Subject: Window cleaning robot for our spring range

Hello,

We sell household cleaning products under our own brand and have them made under contract. Our customers ask for a robot that cleans upright windows, including the outside of panes they can't safely reach. We plan on 100,000 a year.

It must work on panes from 40 cm square, framed or with an open edge, and turn back at either. A square metre should take no more than 5 minutes. It carries 50 ml of water and wets the glass itself. Customers change the cloths by hand, without tools.

For our box and shelf it may be at most 320 x 160 x 95 mm, and it may weigh 1.2 kg with water.

It runs at 24 V and is rated at 75 W. Please use the adapter we already stock: 24 V, 3.75 A, with a 5.5 x 2.1 mm barrel plug and an M8 x 0.75 locking ring. If the mains fail, the robot must stay on the glass for 20 minutes. Our 4 mm braided safety rope must also attach to it. Our 38 kHz infrared remote has to work from either side of the pane.

Expect 5 to 40 °C, damp air, dust, and water with a little cleaner in it. We sell in Europe, so EN 60335-1 and EN 55014-1 apply.

The robot should cost us no more than 40 euros ex works, without adapter, rope and remote.

The maker is a contract factory for small appliances. It has its own toolroom, plastics and rubber moulding, presses and electronics assembly. Suppliers nearby do machining, casting, sheet metal, extrusion, textiles, plating, painting and wiring.

Kind regards,
Product management

**Design reasoning**

**Staying on the glass**

1. **Loads.** I size for 1.05 kg with water, or 10.3 N. The weight's largest moment comes with a horizontal body, held by one end while the other end wipes.

2. **Two round pads that hold, walk and wipe.** One pad stands while its drive swings the body round it. The other wipes, then they change roles. The alternative is two belts beside a suction cup. In 160 mm of width, two 25 mm belts leave a round cup of 110 mm, which gives 27 N at 2,800 Pa; a longer cup would take the wiping cloth's place. Two pads give 58 N, and the surfaces that hold also clean.

3. **Pads of 140 mm on axes 150 mm apart.** This makes the robot 290 mm long, with 10 mm between the pads. Pads of 155 mm would fill the 320 mm limit, and wiping torque grows with the cube of the radius, by 1.36, which is more than the drive below can sustain. The pads stand 3.5 mm outside the body, so cloth meets a frame first.

4. **Suction of 2,800 Pa.** Pressure falls off across the pad ring, from 47.5 to 67.4 mm radius. At the mean radius, π x 0.0575² x 2,800 = 29 N a pad. One standing pad then needs a friction of 10.3 / 29 = 0.36.
   - The weight also twists the standing pad, with 10.3 x 0.075 = 0.77 N m. At a friction of 0.5 the pad can resist only 0.84 N m, with too little left for the weight itself.
   - The controller therefore turns the wiping pad in the sense whose reaction lifts the body. With the body upright there is no such balance: the standing pad would hold the whole wiping torque and the weight, and rely on gripping better at rest than the other pad does while sliding. So a pad wipes only with the body near level.

5. **One central fan.** Air passes through both cloths and wheels into a flat chamber, then out through the hand grips.
   - The 70 mm impeller at 19,500 rpm has a rim speed of 71 m/s. A pressure coefficient of 0.46 gives 0.46 x 1.2 x 71² = 2,800 Pa.
   - The motor takes 18 V x 2.5 A = 45 W. Two such fans would exceed 75 W. Smaller ones of 50 mm would need 27,000 rpm and a second motor, against the price aim.
   - The cost is that a leak at one pad weakens both. So that an open edge can't drop the robot, each wheel's air ports must be narrowed until a leak at one pad leaves the other its suction, and the controller must turn back at the first leak, as one pad alone can't hold a level body at a friction of 0.5. The chamber then hardly shows a leak, so the pressure must be taken below each wheel's ports, which takes a second sensor. The narrowing costs suction, and all of this needs tests.

6. **A battery for the fan alone.** Four 14500 cells of 0.8 Ah hold 11.8 Wh. They are rated for 2 A, as fan and electronics draw 18.7 W / 13.3 V = 1.4 A. The fan motor is wound for 18 V and pulsed from 24 V, so the 14.8 V pack can still drive it. Held at 18 W it gives an estimated 16 N a pad. With both pads standing, this needs a friction of 10.3 / 32 = 0.32.

**Turning the pads in a flat body**

7. **Torque and speed.** Wiping takes 29 N x 0.058 m x 0.7 = 1.18 N m, and 0.08 for the seal: 1.26 N m. Lifting the body takes 0.77 + 0.08 = 0.85 N m. A 60 degree swing moves the free pad 150 mm and wipes about 0.021 m². With half overlap, 5 minutes a square metre leaves 3 s a swing. At 70 rpm the wiping pad then makes over three turns a swing.

8. **Worm, then spur gears.** The ratio is 32 x 54 / 11 = 157. A 15 mN m motor at 11,000 rpm gives 70 rpm and, at an estimated efficiency of 0.54, 1.27 N m. I rate it at 1.25 N m lasting, which leaves no reserve for wiping at the highest friction: each drive wipes only half of the time, but its heat at 40 °C has to be worked out; the 1.4 A limit gives 1.8 N m for short peaks. Spur pairs of 54 to 11 alone would need four stages, since three reach only 118. The worm also lets the motor lie flat, which leaves the room above for tank, battery and boards.

9. **One frame sets the mesh.** A glass-filled nylon frame holds the motor's face, the worm's far bush and both ends of the worm wheel's pin. Tolerances of chassis and cover stay out of the worm mesh. The spur centres are 0.1 mm wide, because nylon swells in damp air.

10. **Output.** An 8 mm stainless shaft runs in a 12 mm long sintered bush, whose flange takes the suction. The glass carries the weight 16.5 mm below the bush, which puts 14 N on the upper end and 24 N on the lower. The gear's teeth add up to 1.8 / 0.027 / cos 20° = 71 N near the upper end. A zinc hub inside the ABS wheel takes the shaft's hexagon and the screw's clamp in metal.

11. **Brushed motors, no encoders.** The price decides this. A gyroscope and an accelerometer in one chip give heading and tilt, motor current shows a frame, and the chamber's pressure shows a leak at an open edge, though not at which pad. The worm's 8.2 degree lead doesn't lock at a greased friction of 0.08, so the bridge brakes a standing pad. That brake resists motion only, so the controller corrects the slow creep that the accelerometer shows.

12. **Cloths on clip-on rings.** A ring pushes on at any angle. Its points turn it into the nearest of forty seats, and it pulls off for washing.

**Water and commands**

13. **A mesh atomiser fed by a wick.** A pump would add a motor and hoses. The body tilts both ways, so felt runs all round the tank floor to reach the last water. The disc sits 48 mm above the glass and tilts 20 degrees toward it, so the spray lands about 110 mm ahead of the pad.

14. **Two infrared receivers.** One looks out through the top window, one through the floor between the pads. The pads limit the second one's view to about 40 degrees on most sides.

**Making it at 100,000 a year**

- Housings, wheels, rings and tank: moulded ABS, with draft and thin ribs. Each grip's slotted back is a separate piece, so the shell needs only a plain slide at each grip.
- Gears, frames and impeller: moulded glass-filled nylon. The worm wheel is acetal, with its slanted teeth hobbed about the drilled bore.
- Worm: turned steel. Shaft: cold-headed, then ground. Hub: die-cast zinc.
- Seals: die-cut foam and moulded silicone. Cloths: formed microfibre, sewn.
- Bought: motors, bushes, pins, battery, atomiser disc, sensors and connectors. All 28 tapping screws are 2.9 x 9.5.

**Leads**

No lead crosses a turning joint. Forks hold the supply and drive pairs. A loop in the supply lead lets the shell stand beside the body while the plugs go in.

**Assembly and service**

1. Press the axle bushes into the chassis; drop in the shafts with their gears.
2. Press a bush into each gear frame and a worm onto each motor. The worm passes through the frame's 10.1 mm motor hole. Add worm wheel and pin, grease, and screw the frame down.
3. Glue in the lower receiver; fit gasket and inner cover, then the fan unit.
4. Fit boards, tank and battery.
5. Fit out the shell, connect the leads with the battery last, and close it with six screws from below.
6. Add nozzle guard and filler plug, then seals, wheels and pads.

Four shell screws lie under the pads, which come off first.

**Check against the brief**

- 100,000 a year: the processes suit it; cavities and cycle times are still to be worked out.
- Size: met, 290 x 140 x 85 mm of 320 x 160 x 95 mm.
- Mass: met by estimate, 1.01 kg dry and 1.06 kg full against 1.2 kg, 1 % over the 1.05 kg that I size for. My own aim of 0.92 kg dry is missed by a tenth.
- 24 V: met. 75 W: met, as fan 1.9 A, wiping 1 A and swinging 0.2 A make 74 W, and spraying adds about 2 W. EN 60335-1 judges the mean, and allows a motor appliance of this size 1.2 x 75 = 90 W. Short peaks reach an estimated 3.7 A, or 89 W, and leave the adapter's 3.75 A almost no reserve, so the controller slows the drives whenever the total would pass 3.7 A.
- 20 minutes without mains: met in running time by calculation, to be tested at 5 °C. A new pack lasts 0.9 x 11.8 Wh / (18 + 0.7) W = 34 minutes, and one that has lost a fifth 0.8 x 34 = 27 minutes. Both start fully charged, so the controller must refuse to start on a low pack. Cells of 0.5 Ah are cheaper, but their 7.4 Wh would last only 17 minutes once aged.
- Holding on wet glass: to be tested. Soaked pads with a friction under 0.4 slip, and an upright body would leave the standing pad little reserve while the other wipes. This is the main weakness. The controller therefore lets a pad wipe only with the body within 30 degrees of level, where 0.84 - 0.77 x cos 30° = 0.17 N m twists the standing pad. The accelerometer shows the tilt; the price is slower sideways steps, and the robot must be set on the glass near level, or it doesn't start. If the drive's current shows friction nearing 0.4, the controller stops both pads, which then need only 10.3 / 58 = 0.18, or 0.32 on the battery. One standing pad needs 0.36 before the air ports are narrowed, so this limit must rise with the suction that they cost.
- 50 ml: missed by estimate. Roughly 18 cm² x 2.7 cm = 49 ml fill the tank to the brim, less felt and trapped air. The tank has to be enlarged, and its volume taken from the model; then to be tested by filling.
- 5 minutes a square metre: not shown. The 3 s a swing leave no time for sideways steps, so the whole path has to be planned, then timed.
- 40 cm panes and frames: to be tested.
- Open edges: missed. Three air ports of about 1 cm² at each wheel let a leak at one pad take the suction from both, and the robot can fall. The ports' area has to be worked out, and the way for a tube from below each wheel's ports to a sensor of its own.
- Cloth change by hand: met in layout; the pull is to be tested.
- Adapter plug: met, by a 5.5 x 2.1 mm socket whose M8 x 0.75 collar leaves 6.5 - 2 = 4.5 mm of thread above its nut. Rope: a 4 mm rope passes the 5 mm hole; a caught fall is to be tested.
- Remote from both sides: to be tested, with the narrow view through the pane.
- Damp, dust and 5 to 40 °C: to be tested. Tank neck and nozzle are sealed. The boards are varnished once soldered, with connectors, switch and the pressure sensor's nipple masked. The key board under the button stays a weak spot, as does the main board under the sounder's slots: a silicone skirt and a membrane must close them, and aren't in the model yet.
- Cleaner in the water: not shown. It can crack stressed ABS, so tank and clips must be soaked in it under load, and their plastic changed if they craze.
- EN 60335-1 and EN 55014-1: to be tested. The low voltage and the motors' suppression capacitors serve them.
- 40 euros: not costed, which must be done before release. Brushed motors, one fan, no encoders and one tapping screw size serve it.

**To do next**

The model that follows lacks the first and fourth changes; all four points hold up its release.

1. Air ports: size them at an open edge, add the second sensor, and time the turn back.
2. Wiping: try soaked cloths at both limits.
3. Battery: time an aged pack at 5 °C.
4. Water: enlarge the tank, and seal button and sounder.

design.py (build123d, millimetres) builds the pieces and their assembly, and ends with product, the parts list, where each made piece names the folder of its shop programs. Its other words: bodies: what moves as one, the first standing still; joins: how the copies of a body hold; joints: a tree, each at 0 in the pose drawn; holds_by: the pair that keeps a setting, or hand, or load; stops: copies that meet at the end of a range; couples: gears, screws, belts and cables; followers: pushed along until they touch; cables: drawn only; order: each copy with the way it comes from, and how far; show: about six seconds of the product at work; stands: false if it is held, hung or bolted down; mounted: what a wall, door or bench holds; yearly: how many are made in a year; spec: the ratings, loads, sizes and flows of such a product; drives: what moves each axis; tools: tool points with their payload. Part 1 of 3:

FILE: design.py
"""Window cleaning robot with two turning suction pads and one spray nozzle: 290 x 140 x 85 mm, 24 V, 75 W."""
import math
from functools import cache

from build123d import *


# ---------------------------------------------------------------- main sizes
WHEEL_X = 75  # each wheel's axis from the middle; the front is -x
BODY_R = 66.5  # radius of the body's ends
SEAM_Z = 31  # where shell and chassis meet
DRAFT = 1  # degrees
PILOT_D, BOSS_D, CLEAR_D = 2.3, 5.8, 3.3  # for ISO 7049 tapping screws 2.9
PRESS, WORM_PRESS, GEAR_PRESS = 0.04, 0.02, 0.1  # interference of pins and plugs, of the reamed worms, and of the gears on their hexagons
KNURL_PRESS = 0.035  # of the impeller; the straight knurl on the fan motor's shaft stands 0.1 a side further, and isn't drawn
CRUSH, CRUSH_RIB, SEAT_PLAY = 0.2, 1, 0.06  # bushes are held by crush ribs in their seats
RIDGE_WIDE, RIDGE_HIGH = 0.5, 0.3  # energy directors of the ultrasonic welds, drawn into the piece that they melt into

# ---------------------------------------------------------------- shell
SHELL_WALL = 2
KNEE_Z, KNEE_ROUND, RIM_LEAN = 35.8, 3, 0.15  # top of the upright rim
SKIRT_SLOPE = 0.72  # inward for each mm of height
CREASE_TIP_Z, CREASE_SIDE_Z = 56.4, 44  # where the skirt ends and the band begins
BAND_TIP_SLOPE, BAND_SIDE_SLOPE = 1.5, 0.6
BAND_TOP, BAND_ROUND = 79, 6
ROOF_Z, ROOF_LONG_R, ROOF_CROSS_R = 86.3, 320, 85
FLUTE = [(58.9, 52), (62.2, 39.2), (70, 34.8)]  # y, z of the step along each side
SCOOP = [(0, 38.3, 66.4, 0.82), (20, 38.3, 65.9, 0.8), (40, 38.4, 64.4, 0.73), (60, 39, 62.1, 0.61), (80, 41.2, 59.1, 0.46), (100, 51, 55.6, 0.3)]  # x, y and z of the valley, fall of the floor
SCOOP_LEAN, SCOOP_VALLEY, SCOOP_ROUND = 0.33, 6, 2.5
CHANNEL = [(0, 10.5, 1.7), (12.5, 10.4, 1.7), (25, 10, 1.7), (37.5, 9.2, 1.6), (50, 7.6, 1.3), (62.5, 3, -0.6)]  # x, half the floor's width, depth
CHANNEL_FLANK, CHANNEL_ROUND = 0.27, 8
GRIP = [  # y, length, floor, ceiling, and height and radius of the ends of a grip pocket
    (26, 68, 67, 69, 65.4, 1), (30, 75.5, 63.6, 71.4, 65.2, 2.8), (36, 83, 59.7, 75, 65.5, 5.5), (46, 86, 55.3, 80.5, 66.6, 10.8), (62, 88, 53.8, 88, 70.5, 16.2)]
GRIP_ROUND, GRIP_BACK_ROUND = 1.5, 0.9
GRILLE_Y = 47.5  # the back of each grip is a piece of its own, since one mould can't core the room over it
VENT_PITCH, VENT_WIDE = 5, 2.5
VENTS = [(55.8, 68.2), (56.1, 68.1), (56.5, 67.9), (57.1, 67.6), (57.9, 67.2), (59, 66.7), (60.6, 66.1)]  # bottom and top, from the middle slot outward
BAY_X, BAY_ROUND = 124, 1.5  # the scoop that the socket stands in
BAY = [(51, 12, 15), (54, 14.4, 20.5), (61, 16.6, 24), (74, 19, 26.5)]  # z, half length, half width
BAY_Z = BAY[0][0]
SOCKET_X, SOCKET_D, SOCKET_HIGH, SOCKET_FLAT = 118.5, 8, 6.5, 3.7  # M8 x 0.75 collar for a 5.5 x 2.1 screw-on plug
ROPE_X, ROPE_D, ROPE_Z, ROPE_NOTCH, ROPE_BACK, ROPE_TUBE_D, ROPE_ROUND = -132.6, 5, 41.3, 10.8, 3.2, 8.6, 0.8
SOUND_X, SOUND_PITCH, SOUND_WIDE, SOUND_LONG = -117, 2.2, 1.1, (3.4, 5, 3.4)
WINDOW_X, WINDOW_LONG, WINDOW_WIDE, WINDOW_SUNK, WINDOW_BEVEL = -89.7, 36, 14.6, 1.1, 1.8
BUTTON_X, BUTTON_D = -70, 17.2
COLLAR_Z, COLLAR_FLARE, COLLAR_FLARE_Z = 72.6, 6, 75.2  # the button's flange stops under this collar, whose bore widens downward, so that the cap can tip
TANK_TOP, TANK_TOP_LONG, TANK_TOP_WIDE = (72.3, 22.8), 56.5, 21
NOZZLE_ANGLE, NOZZLE_Z, NOZZLE_FACE, POD_R, POD_WALL, NOZZLE_HOLE = 53, 48, 54, 10.6, 1.3, 15  # about the rear wheel's axis
JOINT_Z = 33  # top of the lip, and where the bosses of shell and chassis meet
LIP = 1
SHELL_SCREWS = [(sx * 123.5, sy * 26) for sx in (-1, 1) for sy in (-1, 1)] + [(0, -57), (0, 57)]
SHELL_RIBS_X = (-60, -22, 22, 60)

# ---------------------------------------------------------------- chassis and inner cover
BOTTOM_Z, FLOOR_Z, SIDE_DRAFT, BOTTOM_ROUND = 18.5, 20.3, 2.5, 2.5
ROPE_GROOVE, ROPE_GROOVE_Z = 11, 25.5
TOWER_D, TOWER_BORE, TOWER_TOP = 9.4, 6.3, 1.8
RIB, WALL = 1.2, 1.5
DECK_Z = 25.3  # underside of the inner cover
DECK_TOP = DECK_Z + WALL
DECK_LONG, DECK_WIDE, DECK_ROUND = 232, 99, 30
CUP_Z, CUP_D = 29, 9.2  # the cover's cups sit on the chassis's bosses
CUP_TOP = CUP_Z + WALL
CASE_TOP = 39.5  # top of the gear cases and of the fan housing
PORT_R, PORT_ANGLES, PORT_ARC = (35, 44), (-19, 0, 19), 16  # air ports over each wheel
CHAMBER_HALF, CHAMBER_R, CHAMBER_TOP = 23, 32.3, 23.9  # middle line of the vacuum chamber's wall
GASKET_WIDE, GASKET_T = 4, 2
BARB, BARB_D, BARB_TOP = (-42, 13), 3.2, 33  # to the pressure sensor

# ---------------------------------------------------------------- drives (the rear one; the front one is turned half round)
SPUR_MODULE, PINION_TEETH, GEAR_TEETH, SHIFT, BACKLASH = 1, 11, 54, 0.35, 0.1
SWELL = 0.1  # added to the spur gears' centres, for the nylon in damp air
WORM_MODULE, WORM_TEETH, WORM_PITCH_D = 0.8, 32, 5.6
LEAD_ANGLE = math.degrees(math.asin(WORM_MODULE / WORM_PITCH_D))
LEAD = math.pi * WORM_MODULE / math.cos(math.radians(LEAD_ANGLE))
WORM_D, WORM_ROOT_D = WORM_PITCH_D + 2 * WORM_MODULE, WORM_PITCH_D - 2.5 * WORM_MODULE
WORM_GROOVE = LEAD / 2 - 2.5 * WORM_MODULE * math.tan(math.radians(20))  # width at its root
WORM_LONG, WORM_CHAMFER, WORM_GAP, WORM_JOURNAL = 20.5, 0.5, 2.5, 4.5
SPUR_CENTRES = SPUR_MODULE * (PINION_TEETH + GEAR_TEETH) / 2 + SWELL
WORM_CENTRES = (WORM_PITCH_D + WORM_TEETH * LEAD / math.pi) / 2
PIN_ANGLE = -54  # of the worm wheel, seen from the output shaft
PIN = (WHEEL_X + SPUR_CENTRES * math.cos(math.radians(PIN_ANGLE)), SPUR_CENTRES * math.sin(math.radians(PIN_ANGLE)))
PIN_D, PIN_LONG, PIN_Z, PIN_BOSS_D = 5, 22, 17.6, 8.6  # ISO 2338
MOTOR_X, MOTOR_Y, MOTOR_Z = PIN[0] - 14.5, PIN[1] - WORM_CENTRES, 34.5  # middle of the motor's face
MOTOR_D, MOTOR_LONG, MOTOR_CAP, MOTOR_BOSS_D, MOTOR_BOSS_H, MOTOR_SHAFT_D, MOTOR_SHAFT_L, MOTOR_TAG_R, MOTOR_TAG_H = 27.7, 37.8, 5.5, 10, 2, 2.3, 12, 9, 5  # 385 can
MOTOR_SCREW_R, MOTOR_SCREW_D, MOTOR_SHAFT_EDGE, MOTOR_NOTCH, MOTOR_NOTCH_AT, MOTOR_ROOM = 8, 2.5, 0.5, 3, 29, 0.3
WORM_DRILL, WORM_REAMED = 2.2, MOTOR_SHAFT_L - WORM_GAP - MOTOR_SHAFT_EDGE + 0.1
WORM_BORE_TIP = MOTOR_SHAFT_L - WORM_GAP + (MOTOR_SHAFT_D / 2 - MOTOR_SHAFT_EDGE) / math.tan(math.radians(59))  # the shaft's end stops in the drill's cone
BAFFLE_X, COOLING_WIDE = MOTOR_X - 19.5, 16  # a rib round the can keeps the cooling air from the gears
LEAD_FORK, LEAD_FORK_ANGLE, LEAD_FORK_GAP = (21, -53.25), 14, 2.3  # grips the motor's pair of leads
SUPPLY_FORKS, SUPPLY_FORK_GAP, SUPPLY_FORK_TOP = [(0, -31), (102, -20)], 3.5, 46.5  # on fan housing and inner cover
PINION_Z, WORM_WHEEL_FACE, WORM_WHEEL_BORE = 23.4, 6, 5.1
WORM_WHEEL_TWIST = math.degrees(WORM_WHEEL_FACE * math.tan(math.radians(LEAD_ANGLE)) / (WORM_CENTRES - WORM_PITCH_D / 2))
GEAR_Z, GEAR_FACE, GEAR_WEB, GEAR_RIM_R, GEAR_HUB_R, GEAR_RIB_R, GEAR_CAP = 24, 6.8, 2, 22.7, 8, 17, 1.6
CASE_R, WORM_CASE_R, TUNNEL_R, HUMP_R = 28.3, 14.5, 7.4, 14.3  # inside
AXLE_BUSH, WORM_BUSH = (8, 12, 12, 16, 2), (3, 6, 4, 9, 1.5)  # bore, outside, length, flange and its thickness; ISO 2795
THRUST_Z = BOTTOM_Z - AXLE_BUSH[4]
BUSH_TOP, BUSH_BOSS_D = THRUST_Z + AXLE_BUSH[2], AXLE_BUSH[1] + 4
SHAFT_Z, END_PLAY, SHAFT_HEX, SHAFT_COLLAR, COLLAR_LONG, SHAFT_PLAY = 9.5, 0.3, 6.8, 10, 6.6, 0.04
GEAR_HUB_Z = BUSH_TOP + END_PLAY
SHAFT_TOP = GEAR_HUB_Z + COLLAR_LONG
SHAFT_THREAD = 8.5  # M3
FRAME_WALL, FRAME_Z, FRAME_TOP, FRAME_ROOM = 2.4, 20.9, PIN_Z + PIN_LONG, 0.6  # the gear frame, which holds motor, worm and worm wheel
FRAME_BACK, FRAME_FRONT, FRAME_WINDOW = MOTOR_Y - 6.7, MOTOR_Y + 6.7, MOTOR_Y + 3.5
FRAME_ROOF = MOTOR_Z + WORM_WHEEL_FACE / 2 + END_PLAY
FRAME_END = MOTOR_X + WORM_GAP + WORM_LONG + END_PLAY + WORM_BUSH[4]  # the face that the worm's bush seats on
FRAME_SCREWS, FRAME_EAR_D, FRAME_EAR_Z = [(92, -54.4), (112, -34)], 7, 27.5
FRAME_PEG, FRAME_PEG_D = (MOTOR_X + 6, MOTOR_Y), 3  # with the gear pin, it sets the frame in the chassis
HUMP_X, HUMP_END, TUNNEL_X = 34, MOTOR_X + 5.3, FRAME_END + FRAME_WALL + 1.3
DRIVE_SCREWS = [(110, -5), (80, 35)]

# ---------------------------------------------------------------- wheels and pads
PAD_R, PAD_HIGH, PAD_T, PAD_ROUND, SOLE_ROUND, PAD_SEAM_Z, PAD_MOUTH_R = 70, 17, 4, 7, 6, 7, 54.2
ELASTIC_D, ELASTIC_R, ELASTIC_Z = 2, 55.1, 13.2  # in the cloth's hem
WHEEL_R, WHEEL_TOP, LAND_R, LAND_Z, HUB_R, HUB_FLOOR = 52, THRUST_Z, 44, 14.5, 8.4, 1.8
SPOKES, SPOKE_T, SPOKE_Z, WEB_T, WEB_HOLE_R, WEB_HOLE_D = 5, 2.3, 7.7, 1.7, 26, 19
INSERT_R, INSERT_LOBES, INSERT_LOBE_R, INSERT_LOBE_Z = 5.2, 8, 6.8, (9.5, 14.5)
SPLINES, SPLINE_WIDE, SPLINE_R, SPLINE_POINT = 40, 2.3, 48.3, 1.7  # pointed ribs inside the wheel's rim
LEDGE_Z, LEDGE_R, KEYS, KEY_WIDE, KEY_SHOULDER, KEY_TOP = 5.7, 47.5, 10, 5.1, 9.4, 13.6  # the wheel's rim stands on the ring's ledge
CLIPS, CLIP_WIDE, CLIP_T, CLIP_BARB, CLIP_RAMP, CLIP_TOP, CATCH_R, CATCH_Z = 10, 3.9, 1.2, 0.6, 48, 17.6, 40.5, 12
RING_R, RING_TOP, RING_ROUND, RING_COLLAR_Z, RING_RIBS = 67.4, 10.4, 1.2, 15.6, 20  # stretches the cloth by 2%
PIPS, PIP_R, PIP_HIGH = 30, 60, 0.8
SEAL_R, SEAL_T = (45.5, 50), 3

# ---------------------------------------------------------------- fan
FAN_MOTOR_D, FAN_MOTOR_LONG, FAN_BOSS_D, FAN_BOSS_H, FAN_SHAFT_D, FAN_SHAFT_L, FAN_SCREWS_X, FAN_TAG_R, FAN_TAG_H = 35.8, 38, 13, 3.5, 3.175, 12, 12.5, 14, 3  # 520 can
FAN_VENT_R, FAN_VENT_LONG, FAN_VENT_WIDE = 11.5, 8, 4  # four in the motor's face, and in the housing under it
HOUSING_R, HOUSING_WALL, HOUSING_COLLAR_Z = 37, 1.7, 50
EXHAUSTS, EXHAUST_WIDE, EXHAUST_TOP = (78, 168, 258, 348), 26, 35.8
EAR_R, EAR_T, EAR_ANGLES = 46, 2.1, (40, 115, 220, 295)
FAN_SCREWS = [(EAR_R * math.cos(math.radians(a)), EAR_R * math.sin(math.radians(a))) for a in EAR_ANGLES]
COVER_SCREWS = DRIVE_SCREWS + [(-x, -y) for x, y in DRIVE_SCREWS]
IMPELLER_R, EYE_R, INLET_R, DISC_T, SHROUD_Z, DISC_Z, DISH_Z, BLADES = 35, 13, 11, 1.2, 28, 35.4, 33.2, 9

# ---------------------------------------------------------------- tank and nozzle
TANK_PLAN = [(42, 7.5), (102.5, 7.5), (106, 28), (82, 46), (52, 46), (42, 27)]
TANK_Z, TANK_ROUND, TANK_GAP = CASE_TOP + WALL, 4, 0.3
TANK_SCREWS = [(109, 16), (41.5, 39)]
FILLER, FILLER_LONG, FILLER_WIDE = (61, 22.8), 22, 11
BREATHER, BREATHER_HOLE, BREATHER_D, BREATHER_T = (48.5, 23), 2, 7.6, 0.2  # lets air in as the water goes
PLUG_SQUEEZE, PLUG_BEAD, SPOUT_SQUEEZE, DISC_SQUEEZE = 0.35, 0.7, 0.4, 0.25  # a side; the silicone is drawn as it is moulded
PLUG_LONG, PLUG_WIDE, PLUG_T, TAB_X, TAB_LONG, TAB_WIDE, TAB_T = 30, 18, 1.2, 43.6, 11, 9, 2.2
TANK_SEAL_Z, TANK_SEAL_T, TANK_SEAL_SQUEEZE = 0.9, 1.5, 0.35  # in a rebate under the shell's opening, from that depth down
SPOUT_D, SPOUT_BORE, SPOUT_LIP = 11, 7.6, 1  # the spout ends on a slant, a lip's thickness behind the disc
RING_D, RING_START, RING_END = 18.2, 41.3, 51.5
DISC_D, DISC_AT, DISC_TILT, ATOMISER_T = 16, 46.3, 20, 0.8  # tilted toward the glass, which the spray meets 110 ahead of the pad
WICK_D, WICK_LONG, MAT_WIDE, MAT_T, FELT_SQUEEZE = 8, 25, 4, 4, 0.3
GUARD_D, GUARD_T, GUARD_BORE, GUARD_BEAD, GUARD_SQUEEZE = 20, 2, 12, 0.6, 0.3

# ---------------------------------------------------------------- electrics
BOARD_T, BOARD_HOLE, SUPPLY_PIN_HOLE = 1.6, 3.2, 1.7
MAIN_Z = 42.5
MAIN_OUTLINE = [(-45, -43), (-45, 27), (-108, 27), (-119, 16), (-119, -20), (-103, -43)]
MAIN_SCREWS = [(-49.5, 20), (-49.5, -38.5), (-112, 14), (-103, -34)]
KEY_Z = 62.5
KEY_OUTLINE = [(-54, -18), (-54, 13), (-63, 18), (-98, 18), (-98, -18)]
KEY_SCREWS = [(BUTTON_X, -14), (BUTTON_X, 14)]
SPRAY_Z = 35.4
SPRAY_OUTLINE = [(6, 42.5), (52, 42.5), (52, 58), (6, 58)]
SPRAY_SCREWS = [(10, 46.4), (48, 46.4)]
BOARD_Z = {"Main board": MAIN_Z, "Key board": KEY_Z, "Spray board": SPRAY_Z}
SWITCH_HIGH, SWITCH_BODY, SWITCH_TRAVEL = 5, 3.5, 1.3
SWITCH_PRELOAD = 0.3  # of its travel: takes up the tolerances, and keeps the button from rattling
BUTTON_TRAVEL = SWITCH_TRAVEL - SWITCH_PRELOAD
SENSOR, SENSOR_HIGH = (-60, 21), 9
RECEIVER, RECEIVER_PLAY, RECEIVER_LAND = (0, 38), 0.1, 0.7  # the second infrared receiver looks through the floor, between the pads
RECEIVER_WIDE, RECEIVER_LONG, RECEIVER_T, LENS_D, LEG_PITCH, LEG_Z, LEG_END = 5, 6.95, 2.8, 4, 2.54, 1.6, 7.5  # TSOP38238, its legs cropped
BATTERY_X, BATTERY_Y, BATTERY_LONG, BATTERY_SIDE = 56, -8.5, 57, 29  # four 14500 cells, and their protection board at one end
TAPE_X, TAPE_LONG, TAPE_WIDE, TAPE_T = 66, 32, 14, 1
CONNECTORS = {  # JST: pins, pitch, length, width, height, mated height
    "VH2": (2, 3.96, 7.9, 8.5, 9, 14), "XH2": (2, 2.5, 7.4, 5.8, 7, 9.8), "XH3": (3, 2.5, 9.9, 5.8, 7, 9.8),
    "PH2": (2, 2, 5.9, 4.5, 6, 8), "PH3": (3, 2, 7.9, 4.5, 6, 8), "PH5": (5, 2, 11.9, 4.5, 6, 8), "PH6": (6, 2, 13.9, 4.5, 6, 8)}
SOCKETS = {  # kind, x, y, angle, board
    "supply": ("VH2", -51, -29.8, 90, "Main board"), "battery": ("XH3", -50, -19.4, 90, "Main board"), "fan": ("XH2", -50, -9.2, 90, "Main board"),
    "keys": ("PH6", -49.5, 4.5, 90, "Main board"), "spray": ("PH5", -72.5, 23, 0, "Main board"),
    "front motor": ("PH2", -83, 23, 0, "Main board"), "rear motor": ("PH2", -62, -36, 90, "Main board"), "receiver": ("PH3", -61.5, 13, 0, "Main board"),
    "key board": ("PH6", -57.5, 4.5, 90, "Key board"), "spray board": ("PH5", 20.9, 46.2, 0, "Spray board"), "atomiser": ("PH2", 40, 46.2, 0, "Spray board")}
LEAD_COLOURS = {"supply": ("black", "red"), "battery": ("yellow", "black", "red"), "receiver": ("red", "black", "white")}  # from pin 1 on; red is plus, yellow the thermistor. Other pairs are red, black

BOTH_ENDS = [Rot(0, 0, 180), Rot(0, 0, 0)]  # front, rear
NOZZLE = Pos(WHEEL_X, 0, NOZZLE_Z) * Rot(0, 0, NOZZLE_ANGLE)  # x runs out of the nozzle
ALONG_X = Rot(0, 90, 0)
SPRAY = NOZZLE * ALONG_X * Rot(0, 0, -90)  # z runs out of the nozzle, y toward the glass
DISC = Pos(0, 0, DISC_AT) * Rot(-DISC_TILT, 0, 0)  # the atomiser disc's back, within SPRAY
BASE = (Align.CENTER, Align.CENTER, Align.MIN)


# ================================================================ shapes that several pieces use
def lean(high, draft=DRAFT):
    return abs(high) * math.tan(math.radians(draft))


def mirrored(rows):
    """Rows given from the middle outward, continued to the other side."""
    return [(-x, *rest) for x, *rest in rows[:0:-1]] + rows


def turned(outline):
    """An outline of (radius, z), revolved."""
    with BuildPart() as body:
        with BuildSketch(Plane.XZ):
            with BuildLine():
                Polyline(*outline, close=True)
            make_face()
        revolve(axis=Axis.Z)
    return body.part


def peg(d, z0, z1, draft=DRAFT):
    """A round post, d across at z0, that widens toward z1; with a negative draft, the pin that cores a hole."""
    return turned([(0, z0), (d / 2, z0), (d / 2 + lean(z1 - z0, draft), z1), (0, z1)])


def slab(long, wide, z0, z1, draft=DRAFT, corner=0.0):
    """A block, long x wide at z0, that widens toward z1."""
    with BuildPart() as body:
        for z, grow in ((z0, 0), (z1, lean(z1 - z0, draft))):
            with BuildSketch(Plane.XY.offset(z)):
                if corner == min(long, wide) / 2:
                    SlotOverall(max(long, wide) + 2 * grow, min(long, wide) + 2 * grow, rotation=90 * (wide > long))
                elif corner:
                    RectangleRounded(long + 2 * grow, wide + 2 * grow, corner + grow)
                else:
                    Rectangle(long + 2 * grow, wide + 2 * grow)
        loft(ruled=True)
    return body.part


def oblong(long, wide, z0, z1, draft=DRAFT):
    return slab(long, wide, z0, z1, draft, min(long, wide) / 2)


def arch(radius, x0, x1, foot, draft=DRAFT):
    """A round-topped hood about the x axis whose legs and ends spread down to z = foot; upside down if foot is above."""
    way = math.copysign(1, -foot)
    shoulder = (radius * math.cos(math.radians(draft)), way * radius * math.sin(math.radians(draft)))
    wide = shoulder[0] + lean(foot - shoulder[1], draft)
    with BuildPart() as hood:
        with BuildSketch(Plane.YZ.offset(x0 - 2)):
            with BuildLine():
                top = ThreePointArc(shoulder, (0, way * radius), (-shoulder[0], shoulder[1]))
                Polyline(top @ 1, (-wide, foot), (wide, foot), top @ 0)
            make_face()
        extrude(amount=x1 - x0 + 4)
        with Locations(((x0 + x1) / 2, 0)):
            add(slab(x1 - x0, 4 * radius, way * (radius + 1), foot - way, draft), mode=Mode.INTERSECT)
    return hood.part


def rod(d, x0, x1):
    """A cylinder along the x axis."""
    return Solid.make_cylinder(d / 2, x1 - x0, Plane.YZ.offset(x0))


def oval_wire(radius, z):
    a, b, c, d = [(sx * WHEEL_X, sy * radius, z) for sx, sy in ((1, -1), (1, 1), (-1, 1), (-1, -1))]
    return Wire([Edge.make_three_point_arc(a, (WHEEL_X + radius, 0, z), b), Edge.make_line(b, c),
                 Edge.make_three_point_arc(c, (-WHEEL_X - radius, 0, z), d), Edge.make_line(d, a)])


def oval(radius, z0, z1, draft=DRAFT):
    """The body's outline, of that radius at z0, widening toward z1."""
    return Solid.make_loft([oval_wire(radius, z0), oval_wire(radius + lean(z1 - z0, draft), z1)], ruled=True)


def rounded_plan(corners, radius, inset=0.0):
    with BuildSketch() as plan:
        with BuildLine():
            FilletPolyline(*corners, radius=radius, close=True)
        make_face()
        if inset:
            offset(amount=-inset)
    return plan.sketch


def gear_outline(module, teeth, shift=0.0, helix=0.0):
    """Involute teeth of 20 degrees, the first one on +x."""
    slope = math.tan(math.radians(20))
    pitch = module * teeth / 2 / math.cos(math.radians(helix))
    base = pitch * math.cos(math.atan(slope / math.cos(math.radians(helix))))
    tip, root = pitch + module * (1 + shift), pitch - module * (1.25 - shift)

    def involute(r):
        angle = math.acos(min(base / r, 1))
        return math.tan(angle) - angle

    def flank(r, tooth, side):
        half = (math.pi / 2 + 2 * shift * slope - BACKLASH / module) / teeth + involute(pitch) - involute(r)
        angle = 2 * math.pi * tooth / teeth + side * half
        return r * math.cos(angle), r * math.sin(angle)

    radii, edges = (root, (root + tip) / 2, tip), []
    for k in range(teeth):
        edges += [Edge.make_three_point_arc(*(flank(r, k, -1) for r in radii)), Edge.make_line(flank(tip, k, -1), flank(tip, k, 1)),
                  Edge.make_three_point_arc(*(flank(r, k, 1) for r in radii[::-1])), Edge.make_line(flank(root, k, 1), flank(root, k + 1, -1))]
    return Face(Wire(edges))


# ================================================================ the shell's skin, at any depth under the surface
def roof_z(x, y=0):
    """Height of the roof over a point."""
    ridge = ROOF_LONG_R - ROOF_CROSS_R + math.sqrt(ROOF_CROSS_R**2 - y * y)
    return ROOF_Z - ROOF_LONG_R + math.sqrt(ridge**2 - x * x)


@cache
def under_roof(inset):
    """All that lies deeper than inset under the roof: an arc across, swung along."""
    swing = Axis((0, 0, ROOF_Z - ROOF_LONG_R), (0, 1, 0))
    with BuildPart() as roof:
        with BuildSketch(Plane.YZ):
            with BuildLine():
                arc = CenterArc((0, ROOF_Z - ROOF_CROSS_R), ROOF_CROSS_R - inset, 0, 180)
                Line(arc @ 1, arc @ 0)
            make_face()
        revolve(axis=swing, revolution_arc=80)
    return roof.part.rotate(swing, -40)


def band_wire(inset, z=None):
    """The crease over the skirt, or the outline at height z of the band above it. The crease falls from the tips toward the sides."""
    def point(x, angle):
        across = Vector(math.cos(math.radians(angle)), math.sin(math.radians(angle)))
        reach = abs(x + BODY_R * across.X) / (WHEEL_X + BODY_R)
        crease = CREASE_SIDE_Z + (CREASE_TIP_Z - CREASE_SIDE_Z) * reach**3.6
        slope = BAND_SIDE_SLOPE + (BAND_TIP_SLOPE - BAND_SIDE_SLOPE) * (0.3 * reach**2 + 0.7 * reach**7)
        mean = (slope + SKIRT_SLOPE) / 2
        r = BODY_R - RIM_LEAN - SKIRT_SLOPE * (crease - KNEE_Z) - inset / math.hypot(1, mean)
        crease -= inset * mean / math.hypot(1, mean)
        if z:
            r -= slope * (min(z, BAND_TOP) - crease)
        return Vector(x, 0, z or crease) + across * r

    half = [point(WHEEL_X, 30 * k) for k in range(-3, 3)] + [point(WHEEL_X * k / 2, 90) for k in range(2, -2, -1)]
    ring = Edge.make_spline(half + [Vector(-p.X, -p.Y, p.Z) for p in half], periodic=True, parameters=list(range(21)))
    corner = ring.param_at_point(half[6])
    cuts = [0, corner, 0.5, 0.5 + corner, 1]
    return Wire([ring.trim(a, b) for a, b in zip(cuts, cuts[1:])])


def valley(points, radius, inset, closing):
    """A face over a rounded valley through three points (left, bottom, right), sunk by inset."""
    a, b, c = map(Vector, points)
    u, v = (a - b).normalized(), (c - b).normalized()
    sunk = (u + v).normalized() * (-inset / math.sin(math.radians(u.get_angle(v) / 2)))
    with BuildSketch() as section:
        with BuildLine():
            FilletPolyline(a + sunk, b + sunk, c + sunk, radius=radius + inset)
            Polyline(c + sunk, closing, a + sunk)
        make_face()
    return section.sketch


def scoop(inset):
    with BuildPart() as cutter:
        for x, y, z, fall in mirrored(SCOOP):
            with BuildSketch(Plane.YZ.offset(x)):
                add(valley([(y - 30 * SCOOP_LEAN, z + 30), (y, z), (y + 35, z - 35 * fall)], SCOOP_VALLEY, inset, (y + 35, z + 30)))
        loft()
    return cutter.part


def flute(inset):
    with BuildPart() as cutter:
        with BuildSketch(Plane.YZ):
            add(valley(FLUTE, 2, inset, (FLUTE[2][0], FLUTE[0][1])))
        extrude(amount=2 * WHEEL_X, both=True)
    return cutter.part


def channel(inset):
    with BuildPart() as cutter:
        for x, half, depth in mirrored(CHANNEL):
            z = roof_z(x) - depth - inset
            edge = z - half**2 / (2 * ROOF_CROSS_R)
            with BuildSketch(Plane.YZ.offset(x)):
                with BuildLine():
                    floor = ThreePointArc((-half, edge), (0, z), (half, edge))
                    Polyline(floor @ 1, (half + 15, edge + 15 * CHANNEL_FLANK), (-half - 15, edge + 15 * CHANNEL_FLANK), floor @ 0)
                make_face()
        loft()
    return cutter.part


@cache
def grip(inset):
    with BuildPart() as cutter:
        for k, (y, length, floor, ceiling, z, radius) in enumerate(GRIP):
            grow = inset * (1.15 if k else 0.6)
            x, r = length / 2 - radius, radius + grow
            with BuildSketch(Plane.XZ.offset(-y + (0 if k else inset))):
                with BuildLine():
                    arcs = []
                    for side, middle in ((1, ceiling + grow), (-1, floor - grow)):  # each runs into the round ends
                        fall = 2 * math.atan((middle - side * r - z) / x)
                        end = (x + side * r * math.sin(fall), z + side * r * math.cos(fall))
                        arcs.append(ThreePointArc((-end[0], end[1]), (0, middle), end))
                    ThreePointArc(arcs[0] @ 0, (-x - r, z), arcs[1] @ 0)
                    ThreePointArc(arcs[0] @ 1, (x + r, z), arcs[1] @ 1)
                make_face()
        loft()
        fillet(cutter.faces().sort_by(Axis.Y)[0].edges(), GRIP_BACK_ROUND + inset / 2)
    return cutter.part


def between(y0, y1):
    """A slice along the body."""
    return Pos(-WHEEL_X, y0) * Solid.make_box(2 * WHEEL_X, y1 - y0, 2 * ROOF_Z)


def bay(inset):
    with BuildPart() as cutter:
        for k, (z, long, wide) in enumerate(BAY):
            grow = inset * (1.1 if k else 0.5)
            with BuildSketch(Plane.XY.offset(z - (0 if k else inset))):
                with Locations((BAY_X, 0)):
                    Ellipse(long + grow, wide + grow)
        loft()
    return cutter.part


@cache
def skin(inset):
    """The shell as one solid; with an inset, the room inside it, which reaches to the grilles' seams."""
    pocket = grip(inset) & between(GRILLE_Y, BODY_R) if inset else grip(0)
    with BuildPart() as body:
        rim = [oval_wire(BODY_R - inset, SEAM_Z - inset), oval_wire(BODY_R - RIM_LEAN - inset, KNEE_Z - inset / 3)]
        add(Solid.make_loft(rim + [band_wire(inset), band_wire(inset, BAND_TOP), band_wire(inset, ROOF_Z + 4)], ruled=True))
        if not inset:
            fillet(body.edges().filter_by_position(Axis.Z, KNEE_Z - 0.01, KNEE_Z + 0.01), KNEE_ROUND)
        for cutter, places, mode, radius in ((under_roof(inset), [Location()], Mode.INTERSECT, BAND_ROUND), (scoop(inset), BOTH_ENDS, Mode.SUBTRACT, SCOOP_ROUND),
                                             (flute(inset), BOTH_ENDS, Mode.SUBTRACT, 0), (pocket, BOTH_ENDS, Mode.SUBTRACT, GRIP_ROUND),
                                             (channel(inset), [Location()], Mode.SUBTRACT, CHANNEL_ROUND), (bay(inset), [Location()], Mode.SUBTRACT, BAY_ROUND)):
            with Locations(*places):
                add(cutter, mode=mode)
            if radius and not inset:
                fillet(body.edges(Select.NEW), radius)
        pod = inset * POD_WALL / SHELL_WALL
        with Locations(NOZZLE):
            add(arch(POD_R - pod, 30, NOZZLE_FACE + 1 - pod, -8))
            add(arch(POD_R + 0.4 + pod, NOZZLE_FACE + 0.2 - pod, 75, 15), mode=Mode.SUBTRACT)
        with Locations((ROPE_X + ROPE_BACK - 15, 0)):
            add(oblong(30 + 2 * inset, ROPE_NOTCH + 2 * inset, ROPE_Z - inset, 60, 2), mode=Mode.SUBTRACT)
        if not inset:
            fillet([edge for edge in body.edges(Select.NEW) if edge.center().Z > ROPE_Z + 0.5], ROPE_ROUND)
    return body.part


# ================================================================ shell and what sits in it
def vent_slots():
    """The thirteen exhaust slots of the grip on the +y side."""
    slots = []
    for k in range(1 - len(VENTS), len(VENTS)):
        bottom, top = VENTS[abs(k)]
        slots.append(Pos(k * VENT_PITCH, 0, (bottom + top) / 2) * Rot(-90, 0, 0) * oblong(VENT_WIDE, top - bottom, 46, 22, -0.5))
    return slots


def tank_neck(grow):
    """The part of the tank that stands in the shell's opening, larger by grow a side."""
    return Pos(*TANK_TOP) * oblong(TANK_TOP_LONG - 0.4 + 2 * grow, TANK_TOP_WIDE - 0.4 + 2 * grow, 84, 56, 0.5)


def shell_openings():
    """For tank, button, sounder, rope and socket."""
    keyway = Pos(BUTTON_D / 2 + 1, 0) * slab(4, 2.4, COLLAR_Z + 2.5, COLLAR_Z - 1)
    socket = peg(SOCKET_D + 0.2, BAY_Z + 1, BAY_Z - 3, 0) & slab(SOCKET_D + 1, 2 * SOCKET_FLAT + 0.2, BAY_Z + 1, BAY_Z - 3, 0)
    return [Pos(*TANK_TOP) * oblong(TANK_TOP_LONG, TANK_TOP_WIDE, 84, 58, 0.5),
            tank_neck(TANK_SEAL_T - TANK_SEAL_SQUEEZE) & under_roof(TANK_SEAL_Z),
            Pos(BUTTON_X, 0) * (peg(BUTTON_D + 0.3, 82, COLLAR_Z - 1, 0.5) + peg(BUTTON_D + 0.3, COLLAR_FLARE_Z, COLLAR_Z - 1, COLLAR_FLARE) + keyway),
            *[Pos(SOUND_X, (k - 1) * SOUND_PITCH) * oblong(long, SOUND_WIDE, 58, 67, 0.5) for k, long in enumerate(SOUND_LONG)],
            Pos(ROPE_X, 0) * peg(ROPE_D, ROPE_Z + 1, JOINT_Z - 1, 0.5),
            Pos(SOCKET_X, 0) * socket]


def shell_pilots(grow=0.0):
    """Holes for the tapping screws, cored up to the wall.."""
    return ([Pos(x, y) * peg(PILOT_D + grow, JOINT_Z, JOINT_Z + (15 if x else 13) + grow / 2, -0.5) for x, y in SHELL_SCREWS]
            + [Pos(*at) * peg(PILOT_D + grow, KEY_Z + BOARD_T, KEY_Z + 12.3 + grow / 2, -0.5) for at in KEY_SCREWS])


def roof_layer(top, bottom, prism):
    """What of a prism lies between two depths under the roof."""
    return (prism & under_roof(top)) - under_roof(bottom)


def moulded_shell():
    inner_r = BODY_R - SHELL_WALL
    with BuildPart() as room:
        add(skin(SHELL_WALL))
        with Locations(*SHELL_SCREWS):
            add(peg(BOSS_D, JOINT_Z, 60, 0.5), mode=Mode.SUBTRACT)
        with Locations(*[Pos(x, y) * Rot(0, 0, math.degrees(math.atan2(y, x - max(-WHEEL_X, min(x, WHEEL_X))))) * Pos(8, 0) for x, y in SHELL_SCREWS]):
            add(slab(12, 1, JOINT_Z + 0.3, 56, 0.5), mode=Mode.SUBTRACT)  # a rib ties each boss to the rim
        with Locations(*[(x, side * inner_r) for x in SHELL_RIBS_X for side in (-1, 1)]):
            add(slab(1, 7, JOINT_Z + 0.3, 48, 0.5), mode=Mode.SUBTRACT)
        with Locations((ROPE_X, 0)):
            add(peg(ROPE_TUBE_D, JOINT_Z, ROPE_Z), mode=Mode.SUBTRACT)
        with Locations(*KEY_SCREWS):
            add(peg(BOSS_D, KEY_Z + BOARD_T, 80, 0.5), mode=Mode.SUBTRACT)
        with Locations((BUTTON_X, 0)):
            add(peg(BUTTON_D + 3.2, COLLAR_Z, 82), mode=Mode.SUBTRACT)
    with BuildPart() as shell:
        add(skin(0))
        with Locations((WINDOW_X, 0)):
            add(oblong(WINDOW_WIDE, WINDOW_LONG, 64, 80, 0.5), mode=Mode.SUBTRACT)
        chamfer([edge for edge in shell.edges(Select.NEW) if edge.center().Z > 66], WINDOW_BEVEL, WINDOW_SUNK, reference=shell.faces().filter_by(GeomType.TORUS).sort_by(SortBy.AREA)[-1])
        add(room.part, mode=Mode.SUBTRACT)
        add(oval(BODY_R - LIP + 0.05, JOINT_Z, SEAM_Z - 1), mode=Mode.SUBTRACT)  # rebate for the chassis's lip
        add(shell_openings() + shell_pilots(), mode=Mode.SUBTRACT)
    return shell.part


def make_shell():
    with BuildPart() as shell:
        add(moulded_shell())
        with Locations(NOZZLE):
            add(rod(NOZZLE_HOLE, NOZZLE_FACE - 3, NOZZLE_FACE + 1), mode=Mode.SUBTRACT)
    return shell.part


def make_grille():
    """The back of a grip pocket with its exhaust slots, solvent-bonded into the shell; a lip under the pocket's floor locates it."""
    with BuildPart() as grille:
        add(grip(SHELL_WALL) & between(0, GRILLE_Y - 1))
        add(grip(SHELL_WALL + 1.2) & between(GRILLE_Y - 1.6, GRILLE_Y + 2.5))
        add([grip(SHELL_WALL + 0.05) & between(GRILLE_Y, BODY_R), grip(0), scoop(SHELL_WALL)], mode=Mode.SUBTRACT)
        add(under_roof(SHELL_WALL), mode=Mode.INTERSECT)
        add(vent_slots(), mode=Mode.SUBTRACT)
    return grille.part


def make_window():
    """Dark pane over the lamps and the infrared receiver, bonded in by its flange."""
    with BuildPart() as window:
        add(roof_layer(SHELL_WALL, SHELL_WALL + 1.2, Pos(WINDOW_X - 0.8, 0) * oblong(WINDOW_WIDE + 3.4, WINDOW_LONG + 5, 60, 80, -DRAFT)))
        add(roof_layer(WINDOW_SUNK, SHELL_WALL + 0.6, Pos(WINDOW_X, 0) * oblong(WINDOW_WIDE - 0.1, WINDOW_LONG - 0.1, 64, 80, -0.5)))
    return window.part


def make_button():
    flange_z, stem_z = COLLAR_Z - 1.2, KEY_Z + BOARD_T + SWITCH_HIGH - SWITCH_PRELOAD
    stop_z = KEY_Z + BOARD_T + SWITCH_BODY + BUTTON_TRAVEL
    with BuildPart() as button:
        with Locations((BUTTON_X, 0)):
            add(peg(BUTTON_D + 0.1, COLLAR_Z, 83, -0.5))
        add(under_roof(-0.5), mode=Mode.INTERSECT)
        fillet(button.faces().sort_by(Axis.Z)[-1].edges(), 0.6)
        with Locations((BUTTON_X, 0)):
            add(peg(BUTTON_D + 3, flange_z, COLLAR_Z, -DRAFT))
        with Locations((BUTTON_X + BUTTON_D / 2 + 0.2, 0)):
            add(slab(1.8, 2, COLLAR_Z, COLLAR_Z + 2, -DRAFT))  # key
        add((Pos(BUTTON_X, 0) * peg(BUTTON_D - 2.6, flange_z - 1, 82, -DRAFT)) & under_roof(1), mode=Mode.SUBTRACT)
        for angle in (0, 90):  # a cross of ribs is the stem; its four feet stop on the switch's case, close round the plunger
            add((Pos(BUTTON_X, 0) * Rot(0, 0, angle) * (slab(6, 1, stop_z, ROOF_Z, 0.5) - slab(4.2, 3, stem_z, stop_z - 1))) & under_roof(0.5))
    return button.part


# ================================================================ chassis and inner cover
def gear_case(grow, foot, top, draft=DRAFT):
    """The drums round the output gear and the worm wheel, larger by grow than their room."""
    with BuildPart() as case:
        for centre, radius in (((WHEEL_X, 0), CASE_R), (PIN, WORM_CASE_R)):
            with Locations(centre):
                add(peg(2 * (radius + grow), top, foot, draft))
    return case.part


def motor_hump(grow, foot):
    with BuildPart() as hump:
        with Locations((0, MOTOR_Y, MOTOR_Z)):
            add(arch(HUMP_R + grow, HUMP_X - grow, HUMP_END + grow, foot - MOTOR_Z))
            add(arch(TUNNEL_R + grow, MOTOR_X, TUNNEL_X + grow, foot - MOTOR_Z))
    return hump.part


def prism(plan, z0, z1, draft=DRAFT):
    """A flat outline of lines and arcs, raised from z0 to z1, toward which it widens."""
    return extrude(Pos(0, 0, z0) * plan, amount=abs(z1 - z0), dir=(0, 0, math.copysign(1, z1 - z0)), taper=-draft)


def lug_plan(back, wall=-0.3, grow=0.0):
    """Floor or roof of the gear frame, reaching by wall into its end walls: from y = back out to the lug round the gear pin."""
    x0, x1 = MOTOR_X + FRAME_WALL - wall, FRAME_END + wall
    with BuildSketch() as plan:
        ends = [Vector(*PIN) + Vector(PIN_BOSS_D / 2, 0).rotate(Axis.Z, angle) for angle in (48, 90, 130)]
        with BuildLine():
            tip = ThreePointArc(*ends)
            Polyline(tip @ 1, (x0, FRAME_FRONT), (x0, back), (x1, back), (x1, FRAME_FRONT), tip @ 0)
        make_face()
        if grow:
            offset(amount=grow)
    return plan.sketch


def ear_plans(grow=0.0):
    """The gear frame's two ears: one behind the worm, one beyond its end."""
    plans = []
    for at, middle in zip(FRAME_SCREWS, ((0, 2), (-2.5, 0))):
        with BuildSketch() as plan:
            with Locations(at):
                SlotCenterPoint(middle, (0, 0), FRAME_EAR_D + 2 * grow)
        plans.append(plan.sketch)
    return plans


def frame_bay(grow, foot, top, draft=DRAFT):
    """The room in the chassis for the gear frame's foot, larger by grow."""
    x0, x1, y0, y1 = MOTOR_X - FRAME_ROOM - grow, TUNNEL_X + grow, MOTOR_Y - TUNNEL_R - grow, PIN[1] + grow
    return Pos((x0 + x1) / 2, (y0 + y1) / 2) * slab(x1 - x0, y1 - y0, top, foot, draft, corner=0.5 + grow)


def chamber_plan(grow):
    """The vacuum chamber between the two gear cases."""
    with BuildSketch() as plan:
        Rectangle(2 * WHEEL_X, 2 * (CHAMBER_HALF + grow))
        with Locations((-WHEEL_X, 0), (WHEEL_X, 0)):
            Circle(CHAMBER_R - grow, mode=Mode.SUBTRACT)
        fillet(plan.vertices(), 2.6 + grow)
    return plan.sketch


def air_ports():
    """Three openings in the floor over the rear wheel."""
    middle, wide = sum(PORT_R) / 2, PORT_R[1] - PORT_R[0]
    return [Pos(WHEEL_X, 0) * Rot(0, 0, 180 + angle) * Pos(middle, 0) * slab(wide, math.radians(PORT_ARC) * middle, BOTTOM_Z - 1, FLOOR_Z + 1, corner=2) for angle in PORT_ANGLES]


def receiver_eye(grow=0.0):
    """The hole in the floor for the receiver's lens, which flares toward the glass.."""
    r, flare = LENS_D / 2 + RECEIVER_PLAY + grow, FLOOR_Z - RECEIVER_LAND - BOTTOM_Z
    mouth = r + lean(RECEIVER_LAND)
    return Pos(*RECEIVER) * turned([(0, FLOOR_Z), (r, FLOOR_Z), (mouth, BOTTOM_Z + flare), (mouth + flare, BOTTOM_Z), (0, BOTTOM_Z)])


def rope_groove(grow):
    return Pos(ROPE_X - 6, 0) * oblong(12 + ROPE_GROOVE + 2 * grow, ROPE_GROOVE + 2 * grow, ROPE_GROOVE_Z + grow, BOTTOM_Z - 1, 3)


@cache
def tray(inset):
    """The chassis as one solid; with an inset, the room inside it."""
    with BuildPart() as body:
        add(oval(BODY_R - inset + lean(3 * bool(inset), SIDE_DRAFT), SEAM_Z + 3 * bool(inset), BOTTOM_Z + inset * (FLOOR_Z - BOTTOM_Z) / 2.1, -SIDE_DRAFT))
        fillet(body.faces().sort_by(Axis.Z)[0].edges(), BOTTOM_ROUND - 0.7 * inset)
        add(rope_groove(0.8 * inset), mode=Mode.SUBTRACT)
    return body.part

@cache
def make_chassis():
    sunk = FLOOR_Z - 0.5
    boss_r = BUSH_BOSS_D / 2
    with BuildPart() as rib:  # stiffens the bush's boss under the output gear
        with BuildSketch(Plane.XZ):
            Polygon((boss_r - 1, sunk), (CASE_R + 0.8, sunk), (CASE_R + 0.8, GEAR_Z - 1.2), (GEAR_RIM_R - 2, GEAR_Z - 1.2), (boss_r - 1, BUSH_TOP - 0.6), align=None)
        extrude(amount=RIB, both=True)
        with Locations((CASE_R / 2 + 2, 0)):
            add(slab(CASE_R, RIB, BUSH_TOP, sunk, 0.5), mode=Mode.INTERSECT)
    with BuildPart() as drive_bed:
        add([gear_case(WALL, sunk, DECK_Z), frame_bay(WALL, sunk, DECK_Z)])
        add([gear_case(0.2, sunk - 1, DECK_Z + 1, -DRAFT), frame_bay(0.1, sunk - 1, DECK_Z + 1, -DRAFT)], mode=Mode.SUBTRACT)
        with Locations((BAFFLE_X, MOTOR_Y)):
            add(slab(RIB, MOTOR_D - 0.2, MOTOR_Z - 6, sunk, 0.5))
        with Locations((0, MOTOR_Y, MOTOR_Z)):
            add(rod(MOTOR_D + 2 * MOTOR_ROOM, HUMP_X, MOTOR_X + 1), mode=Mode.SUBTRACT)
        with Locations((WHEEL_X, 0)):
            add(peg(BUSH_BOSS_D, BUSH_TOP - 0.1, sunk))
            with PolarLocations(0, 6, PIN_ANGLE + 40, 336):
                add(rib.part)
        with Locations(PIN):
            add(peg(PIN_BOSS_D, FRAME_Z, sunk))
        with Locations(FRAME_PEG):
            add(turned([(0, sunk), (FRAME_PEG_D / 2, sunk), (FRAME_PEG_D / 2, PINION_Z - 0.9), (FRAME_PEG_D / 2 - 0.5, PINION_Z - 0.3), (0, PINION_Z - 0.3)]))
        with Locations(*FRAME_SCREWS):
            add(peg(BOSS_D, FRAME_EAR_Z, sunk, 0.5))
        with Locations((FRAME_SCREWS[0][0], FRAME_SCREWS[0][1] + BOSS_D / 2)):  # ties that boss to the wall
            add(slab(3.6, 2.4, DECK_Z - 0.3, sunk, 0.5))
        with Locations(*[Pos(*LEAD_FORK) * Rot(0, 0, LEAD_FORK_ANGLE) * Pos(0, side * (LEAD_FORK_GAP + RIB) / 2) for side in (-1, 1)]):
            add(slab(3, RIB, DECK_Z, sunk, 0.5))
    with BuildPart() as chassis:
        add(tray(0))
        add(oval(BODY_R - LIP - 0.05, SEAM_Z, JOINT_Z - 0.2, -DRAFT))
        add(tray(2.1), mode=Mode.SUBTRACT)
        with Locations(*BOTH_ENDS):
            add([drive_bed.part, Pos(*PIN) * peg(PIN_BOSS_D, PIN_Z - 1.4, BOTTOM_Z + 0.5)])
        with BuildSketch(Plane.XY.offset(CHAMBER_TOP)):
            add(chamber_plan(WALL / 2))
        outer = extrude(amount=sunk - CHAMBER_TOP, taper=-DRAFT, mode=Mode.PRIVATE)
        add(outer - extrude(Pos(0, 0, CHAMBER_TOP) * chamber_plan(-WALL / 2), amount=sunk - CHAMBER_TOP, taper=DRAFT, mode=Mode.PRIVATE))
        with Locations(*COVER_SCREWS, *FAN_SCREWS):
            add(peg(BOSS_D, CUP_Z, sunk, 0.5))
            add(peg(PILOT_D, CUP_Z, FLOOR_Z, -0.5), mode=Mode.SUBTRACT)
        with Locations(*SHELL_SCREWS):  # towers that take the screws' heads from below
            add(peg(TOWER_D, JOINT_Z, sunk))
            add(peg(TOWER_BORE, JOINT_Z - TOWER_TOP, BOTTOM_Z - 1), mode=Mode.SUBTRACT)
            add(peg(CLEAR_D, JOINT_Z + 1, JOINT_Z - TOWER_TOP - 1), mode=Mode.SUBTRACT)
        with Locations((ROPE_X, 0)):
            add(peg(ROPE_TUBE_D, JOINT_Z, ROPE_GROOVE_Z + 0.5))
            add(peg(ROPE_D + 0.2, JOINT_Z + 1, ROPE_GROOVE_Z - 1), mode=Mode.SUBTRACT)
        with Locations(*[Pos(*RECEIVER) * Pos(side * ((RECEIVER_WIDE + RIB) / 2 + RECEIVER_PLAY), 0) for side in (-1, 1)]):
            add(slab(RIB, RECEIVER_WIDE, FLOOR_Z + RECEIVER_T, sunk, 0.5))  # the receiver is glued in between two ribs
        add(receiver_eye(), mode=Mode.SUBTRACT)
        with Locations(*BOTH_ENDS):
            add(air_ports(), mode=Mode.SUBTRACT)
            add(Pos(WHEEL_X, 0) * ribbed_seat(AXLE_BUSH[1], BOTTOM_Z, BUSH_TOP), mode=Mode.SUBTRACT)
            add(Pos(*PIN) * seat(PIN_D + SEAT_PLAY, FRAME_Z, PIN_Z - 0.2), mode=Mode.SUBTRACT)
            add([Pos(*at) * peg(PILOT_D, FRAME_EAR_Z, FLOOR_Z - 0.6, -0.5) for at in FRAME_SCREWS], mode=Mode.SUBTRACT)
    return chassis.part


def seat(d, mouth, floor):
    """A plain bore with a lead-in at its mouth."""
    step = math.copysign(0.4, floor - mouth)
    return turned([(0, mouth), (d / 2 + 0.4, mouth), (d / 2, mouth + step), (d / 2, floor), (0, floor)])


def ribbed_seat(d, mouth, floor, ribs=6):
    """A seat for a part of diameter d, with crush ribs that begin in a point. They yield first, so that the boss bears under 20 MPa."""
    way = math.copysign(1, floor - mouth)
    with BuildPart() as bore:
        add(seat(d + SEAT_PLAY, mouth, floor))
        with PolarLocations((d - CRUSH + CRUSH_RIB) / 2, ribs):
            add(turned([(0, mouth + 0.4 * way), (0.2, mouth + 0.4 * way), (CRUSH_RIB / 2, mouth + 0.85 * way), (CRUSH_RIB / 2, floor + way), (0, floor + way)]), mode=Mode.SUBTRACT)
    return bore.part


def cover_forms(grow, foot):
    """All that stands hollow on the inner cover: gear cases, motor humps, hoods over the gear frames, and the cups over the screw bosses."""
    with BuildPart() as forms:
        add(gear_case(grow, foot, CASE_TOP - WALL + grow))
        fillet(forms.faces().sort_by(Axis.Z)[-1].outer_wire().edges(), 0.4 + grow)
        add(motor_hump(grow, foot))
        add(prism(lug_plan(FRAME_WINDOW - 1, FRAME_WALL, FRAME_ROOM + grow), FRAME_TOP + 0.4 + grow, foot))
        add([prism(plan, FRAME_EAR_Z + FRAME_WALL + 2.9 + grow, foot) for plan in ear_plans(FRAME_ROOM + grow)])
    cups = [Pos(*at) * peg(CUP_D - 2 * (WALL - grow), CUP_Z + grow, foot) for at in COVER_SCREWS + FAN_SCREWS]
    return [forms.part, forms.part.rotate(Axis.Z, 180, transform=True)] + cups


def wall_gaps(grow=0.0):
    """Where gear case and hump run into each other, no wall stands between them."""
    return [end * Pos(WHEEL_X - 1, -CASE_R) * slab(21 + 2 * grow, 6 + 2 * grow, CASE_TOP - WALL + grow, DECK_Z - 1) for end in BOTH_ENDS]


def cooling_window():
    """The opening in the rear hump, behind the baffle, through which the fan's exhaust cools the motor."""
    return Pos((HUMP_X + BAFFLE_X) / 2, MOTOR_Y) * slab(BAFFLE_X - HUMP_X - 5, COOLING_WIDE, MOTOR_Z + 9, MOTOR_Z + HUMP_R + 3, corner=2)


def supply_fork(at):
    """Two prongs on the gear case or the fan housing, which grip the supply's pair of leads."""
    return [Pos(at[0], at[1] + side * (SUPPLY_FORK_GAP + RIB) / 2) * slab(3, RIB, SUPPLY_FORK_TOP, CASE_TOP - 0.5, 0.5) for side in (-1, 1)]


@cache
def make_cover():
    """Closes the vacuum chamber and both gear trains, and carries fan, board, battery and tank.."""
    with BuildPart() as baffle:
        with Locations((BAFFLE_X, MOTOR_Y)):
            add(slab(RIB, 2 * HUMP_R + 3, MOTOR_Z + 5, MOTOR_Z + 20, 0.5))
        add(motor_hump(0.5, DECK_Z), mode=Mode.INTERSECT)
        with Locations((0, MOTOR_Y, MOTOR_Z)):
            add(rod(MOTOR_D + 2 * MOTOR_ROOM, HUMP_X, MOTOR_X), mode=Mode.SUBTRACT)
    with BuildPart() as cover:
        with BuildSketch(Plane.XY.offset(DECK_Z)) as deck:
            RectangleRounded(DECK_LONG, DECK_WIDE, DECK_ROUND)
            with Locations(*BOTH_ENDS):
                add(rounded_plan([(29, -40), (29, -60.6), (96, -60.6), (111.5, -51.5), (119, -39), (119, -31), (108, -20)], 4))
        extrude(amount=WALL)
        add(cover_forms(WALL, DECK_Z + 0.5))
        add(cover_forms(0, DECK_Z - 1), mode=Mode.SUBTRACT)
        add(wall_gaps(), mode=Mode.SUBTRACT)
        with Locations(*BOTH_ENDS):
            add(baffle.part)
            add(cooling_window(), mode=Mode.SUBTRACT)
        add(supply_fork(SUPPLY_FORKS[1]))
        add(turned([(INLET_R, DECK_TOP), (INLET_R + RIB, DECK_TOP), (INLET_R + RIB - 0.1, SHROUD_Z + 1), (INLET_R, SHROUD_Z + 1)]))  # lip that reaches into the impeller's eye
        add(peg(2 * INLET_R, SHROUD_Z + 2, DECK_Z - 1), mode=Mode.SUBTRACT)
        spigot = HOUSING_R + HOUSING_WALL + 0.2
        add(turned([(spigot, DECK_TOP), (spigot + RIB, DECK_TOP), (spigot + RIB - 0.1, DECK_TOP + 1.2), (spigot + 0.2, DECK_TOP + 1.2)]))  # centres the fan housing
        for places, top in ((MAIN_SCREWS, MAIN_Z), (SPRAY_SCREWS, SPRAY_Z), (TANK_SCREWS, CASE_TOP)):
            with Locations(*places):
                add(peg(BOSS_D, top, DECK_TOP, 0.5))
                add(peg(PILOT_D, top, DECK_TOP, -0.5), mode=Mode.SUBTRACT)
        with Locations(*COVER_SCREWS, *FAN_SCREWS):
            add(peg(CLEAR_D, CUP_TOP + 1, CUP_Z - 1), mode=Mode.SUBTRACT)
        with Locations(BARB):
            add(peg(BARB_D, BARB_TOP, DECK_TOP))
            add(peg(1.2, BARB_TOP, DECK_Z - 1, 0.5), mode=Mode.SUBTRACT)
        with Locations((BATTERY_X + BATTERY_LONG / 2 + 1.6, BATTERY_Y)):  # the battery's pocket
            add(slab(RIB, 16, CASE_TOP + 8, CASE_TOP - 0.5))
        with Locations((TAPE_X + 4, BATTERY_Y - BATTERY_SIDE / 2 - 1.3)):
            add(slab(16, RIB, CASE_TOP + 8, CASE_TOP - 0.5))
    return cover.part


def make_gasket():
    """Foam, stuck under the inner cover."""
    with BuildPart() as gasket:
        with BuildSketch():
            add(chamber_plan(GASKET_WIDE / 2))
            add(chamber_plan(-GASKET_WIDE / 2), mode=Mode.SUBTRACT)
        extrude(amount=GASKET_T)
    return gasket.part


# ================================================================ drive train
def frame_pocket(reach):
    """The room for worm and worm wheel in the gear frame, which widens toward its open side, as far as y = reach."""
    x0, x1, z0, z1 = MOTOR_X + FRAME_WALL, FRAME_END, PINION_Z - 0.1, FRAME_ROOF
    with BuildPart() as pocket:
        for y in (FRAME_BACK + 1.8, reach):
            across, up = [math.tan(math.radians(0.5)) * (y - middle) for middle in (MOTOR_Y, PIN[1] - PIN_BOSS_D / 2)]
            with BuildSketch(Plane.XZ.offset(-y)):
                with Locations(((x0 + x1) / 2, (z0 + z1) / 2)):
                    RectangleRounded(x1 - x0 + 2 * across, z1 - z0 + 2 * up, 0.5)
        loft(ruled=True)
    return pocket.part


def frame_bores():
    """Along x: for the motor's boss and screws, and for the worm's bush and the driver of the lower screw."""
    axis = Pos(0, MOTOR_Y, MOTOR_Z)
    face = [axis * Pos(MOTOR_X, 0) * ALONG_X * seat(MOTOR_BOSS_D + 0.1, 0, FRAME_WALL + 0.3),
            *[axis * Pos(0, 0, side * MOTOR_SCREW_R) * rod(MOTOR_SCREW_D + 0.3, MOTOR_X, MOTOR_X + FRAME_WALL + 0.3) for side in (-1, 1)]]
    end = [axis * rod(WORM_BUSH[1] - PRESS, FRAME_END - 0.3, TUNNEL_X), axis * Pos(0, 0, -MOTOR_SCREW_R) * rod(5.6, FRAME_END - 0.3, TUNNEL_X)]
    return face + end
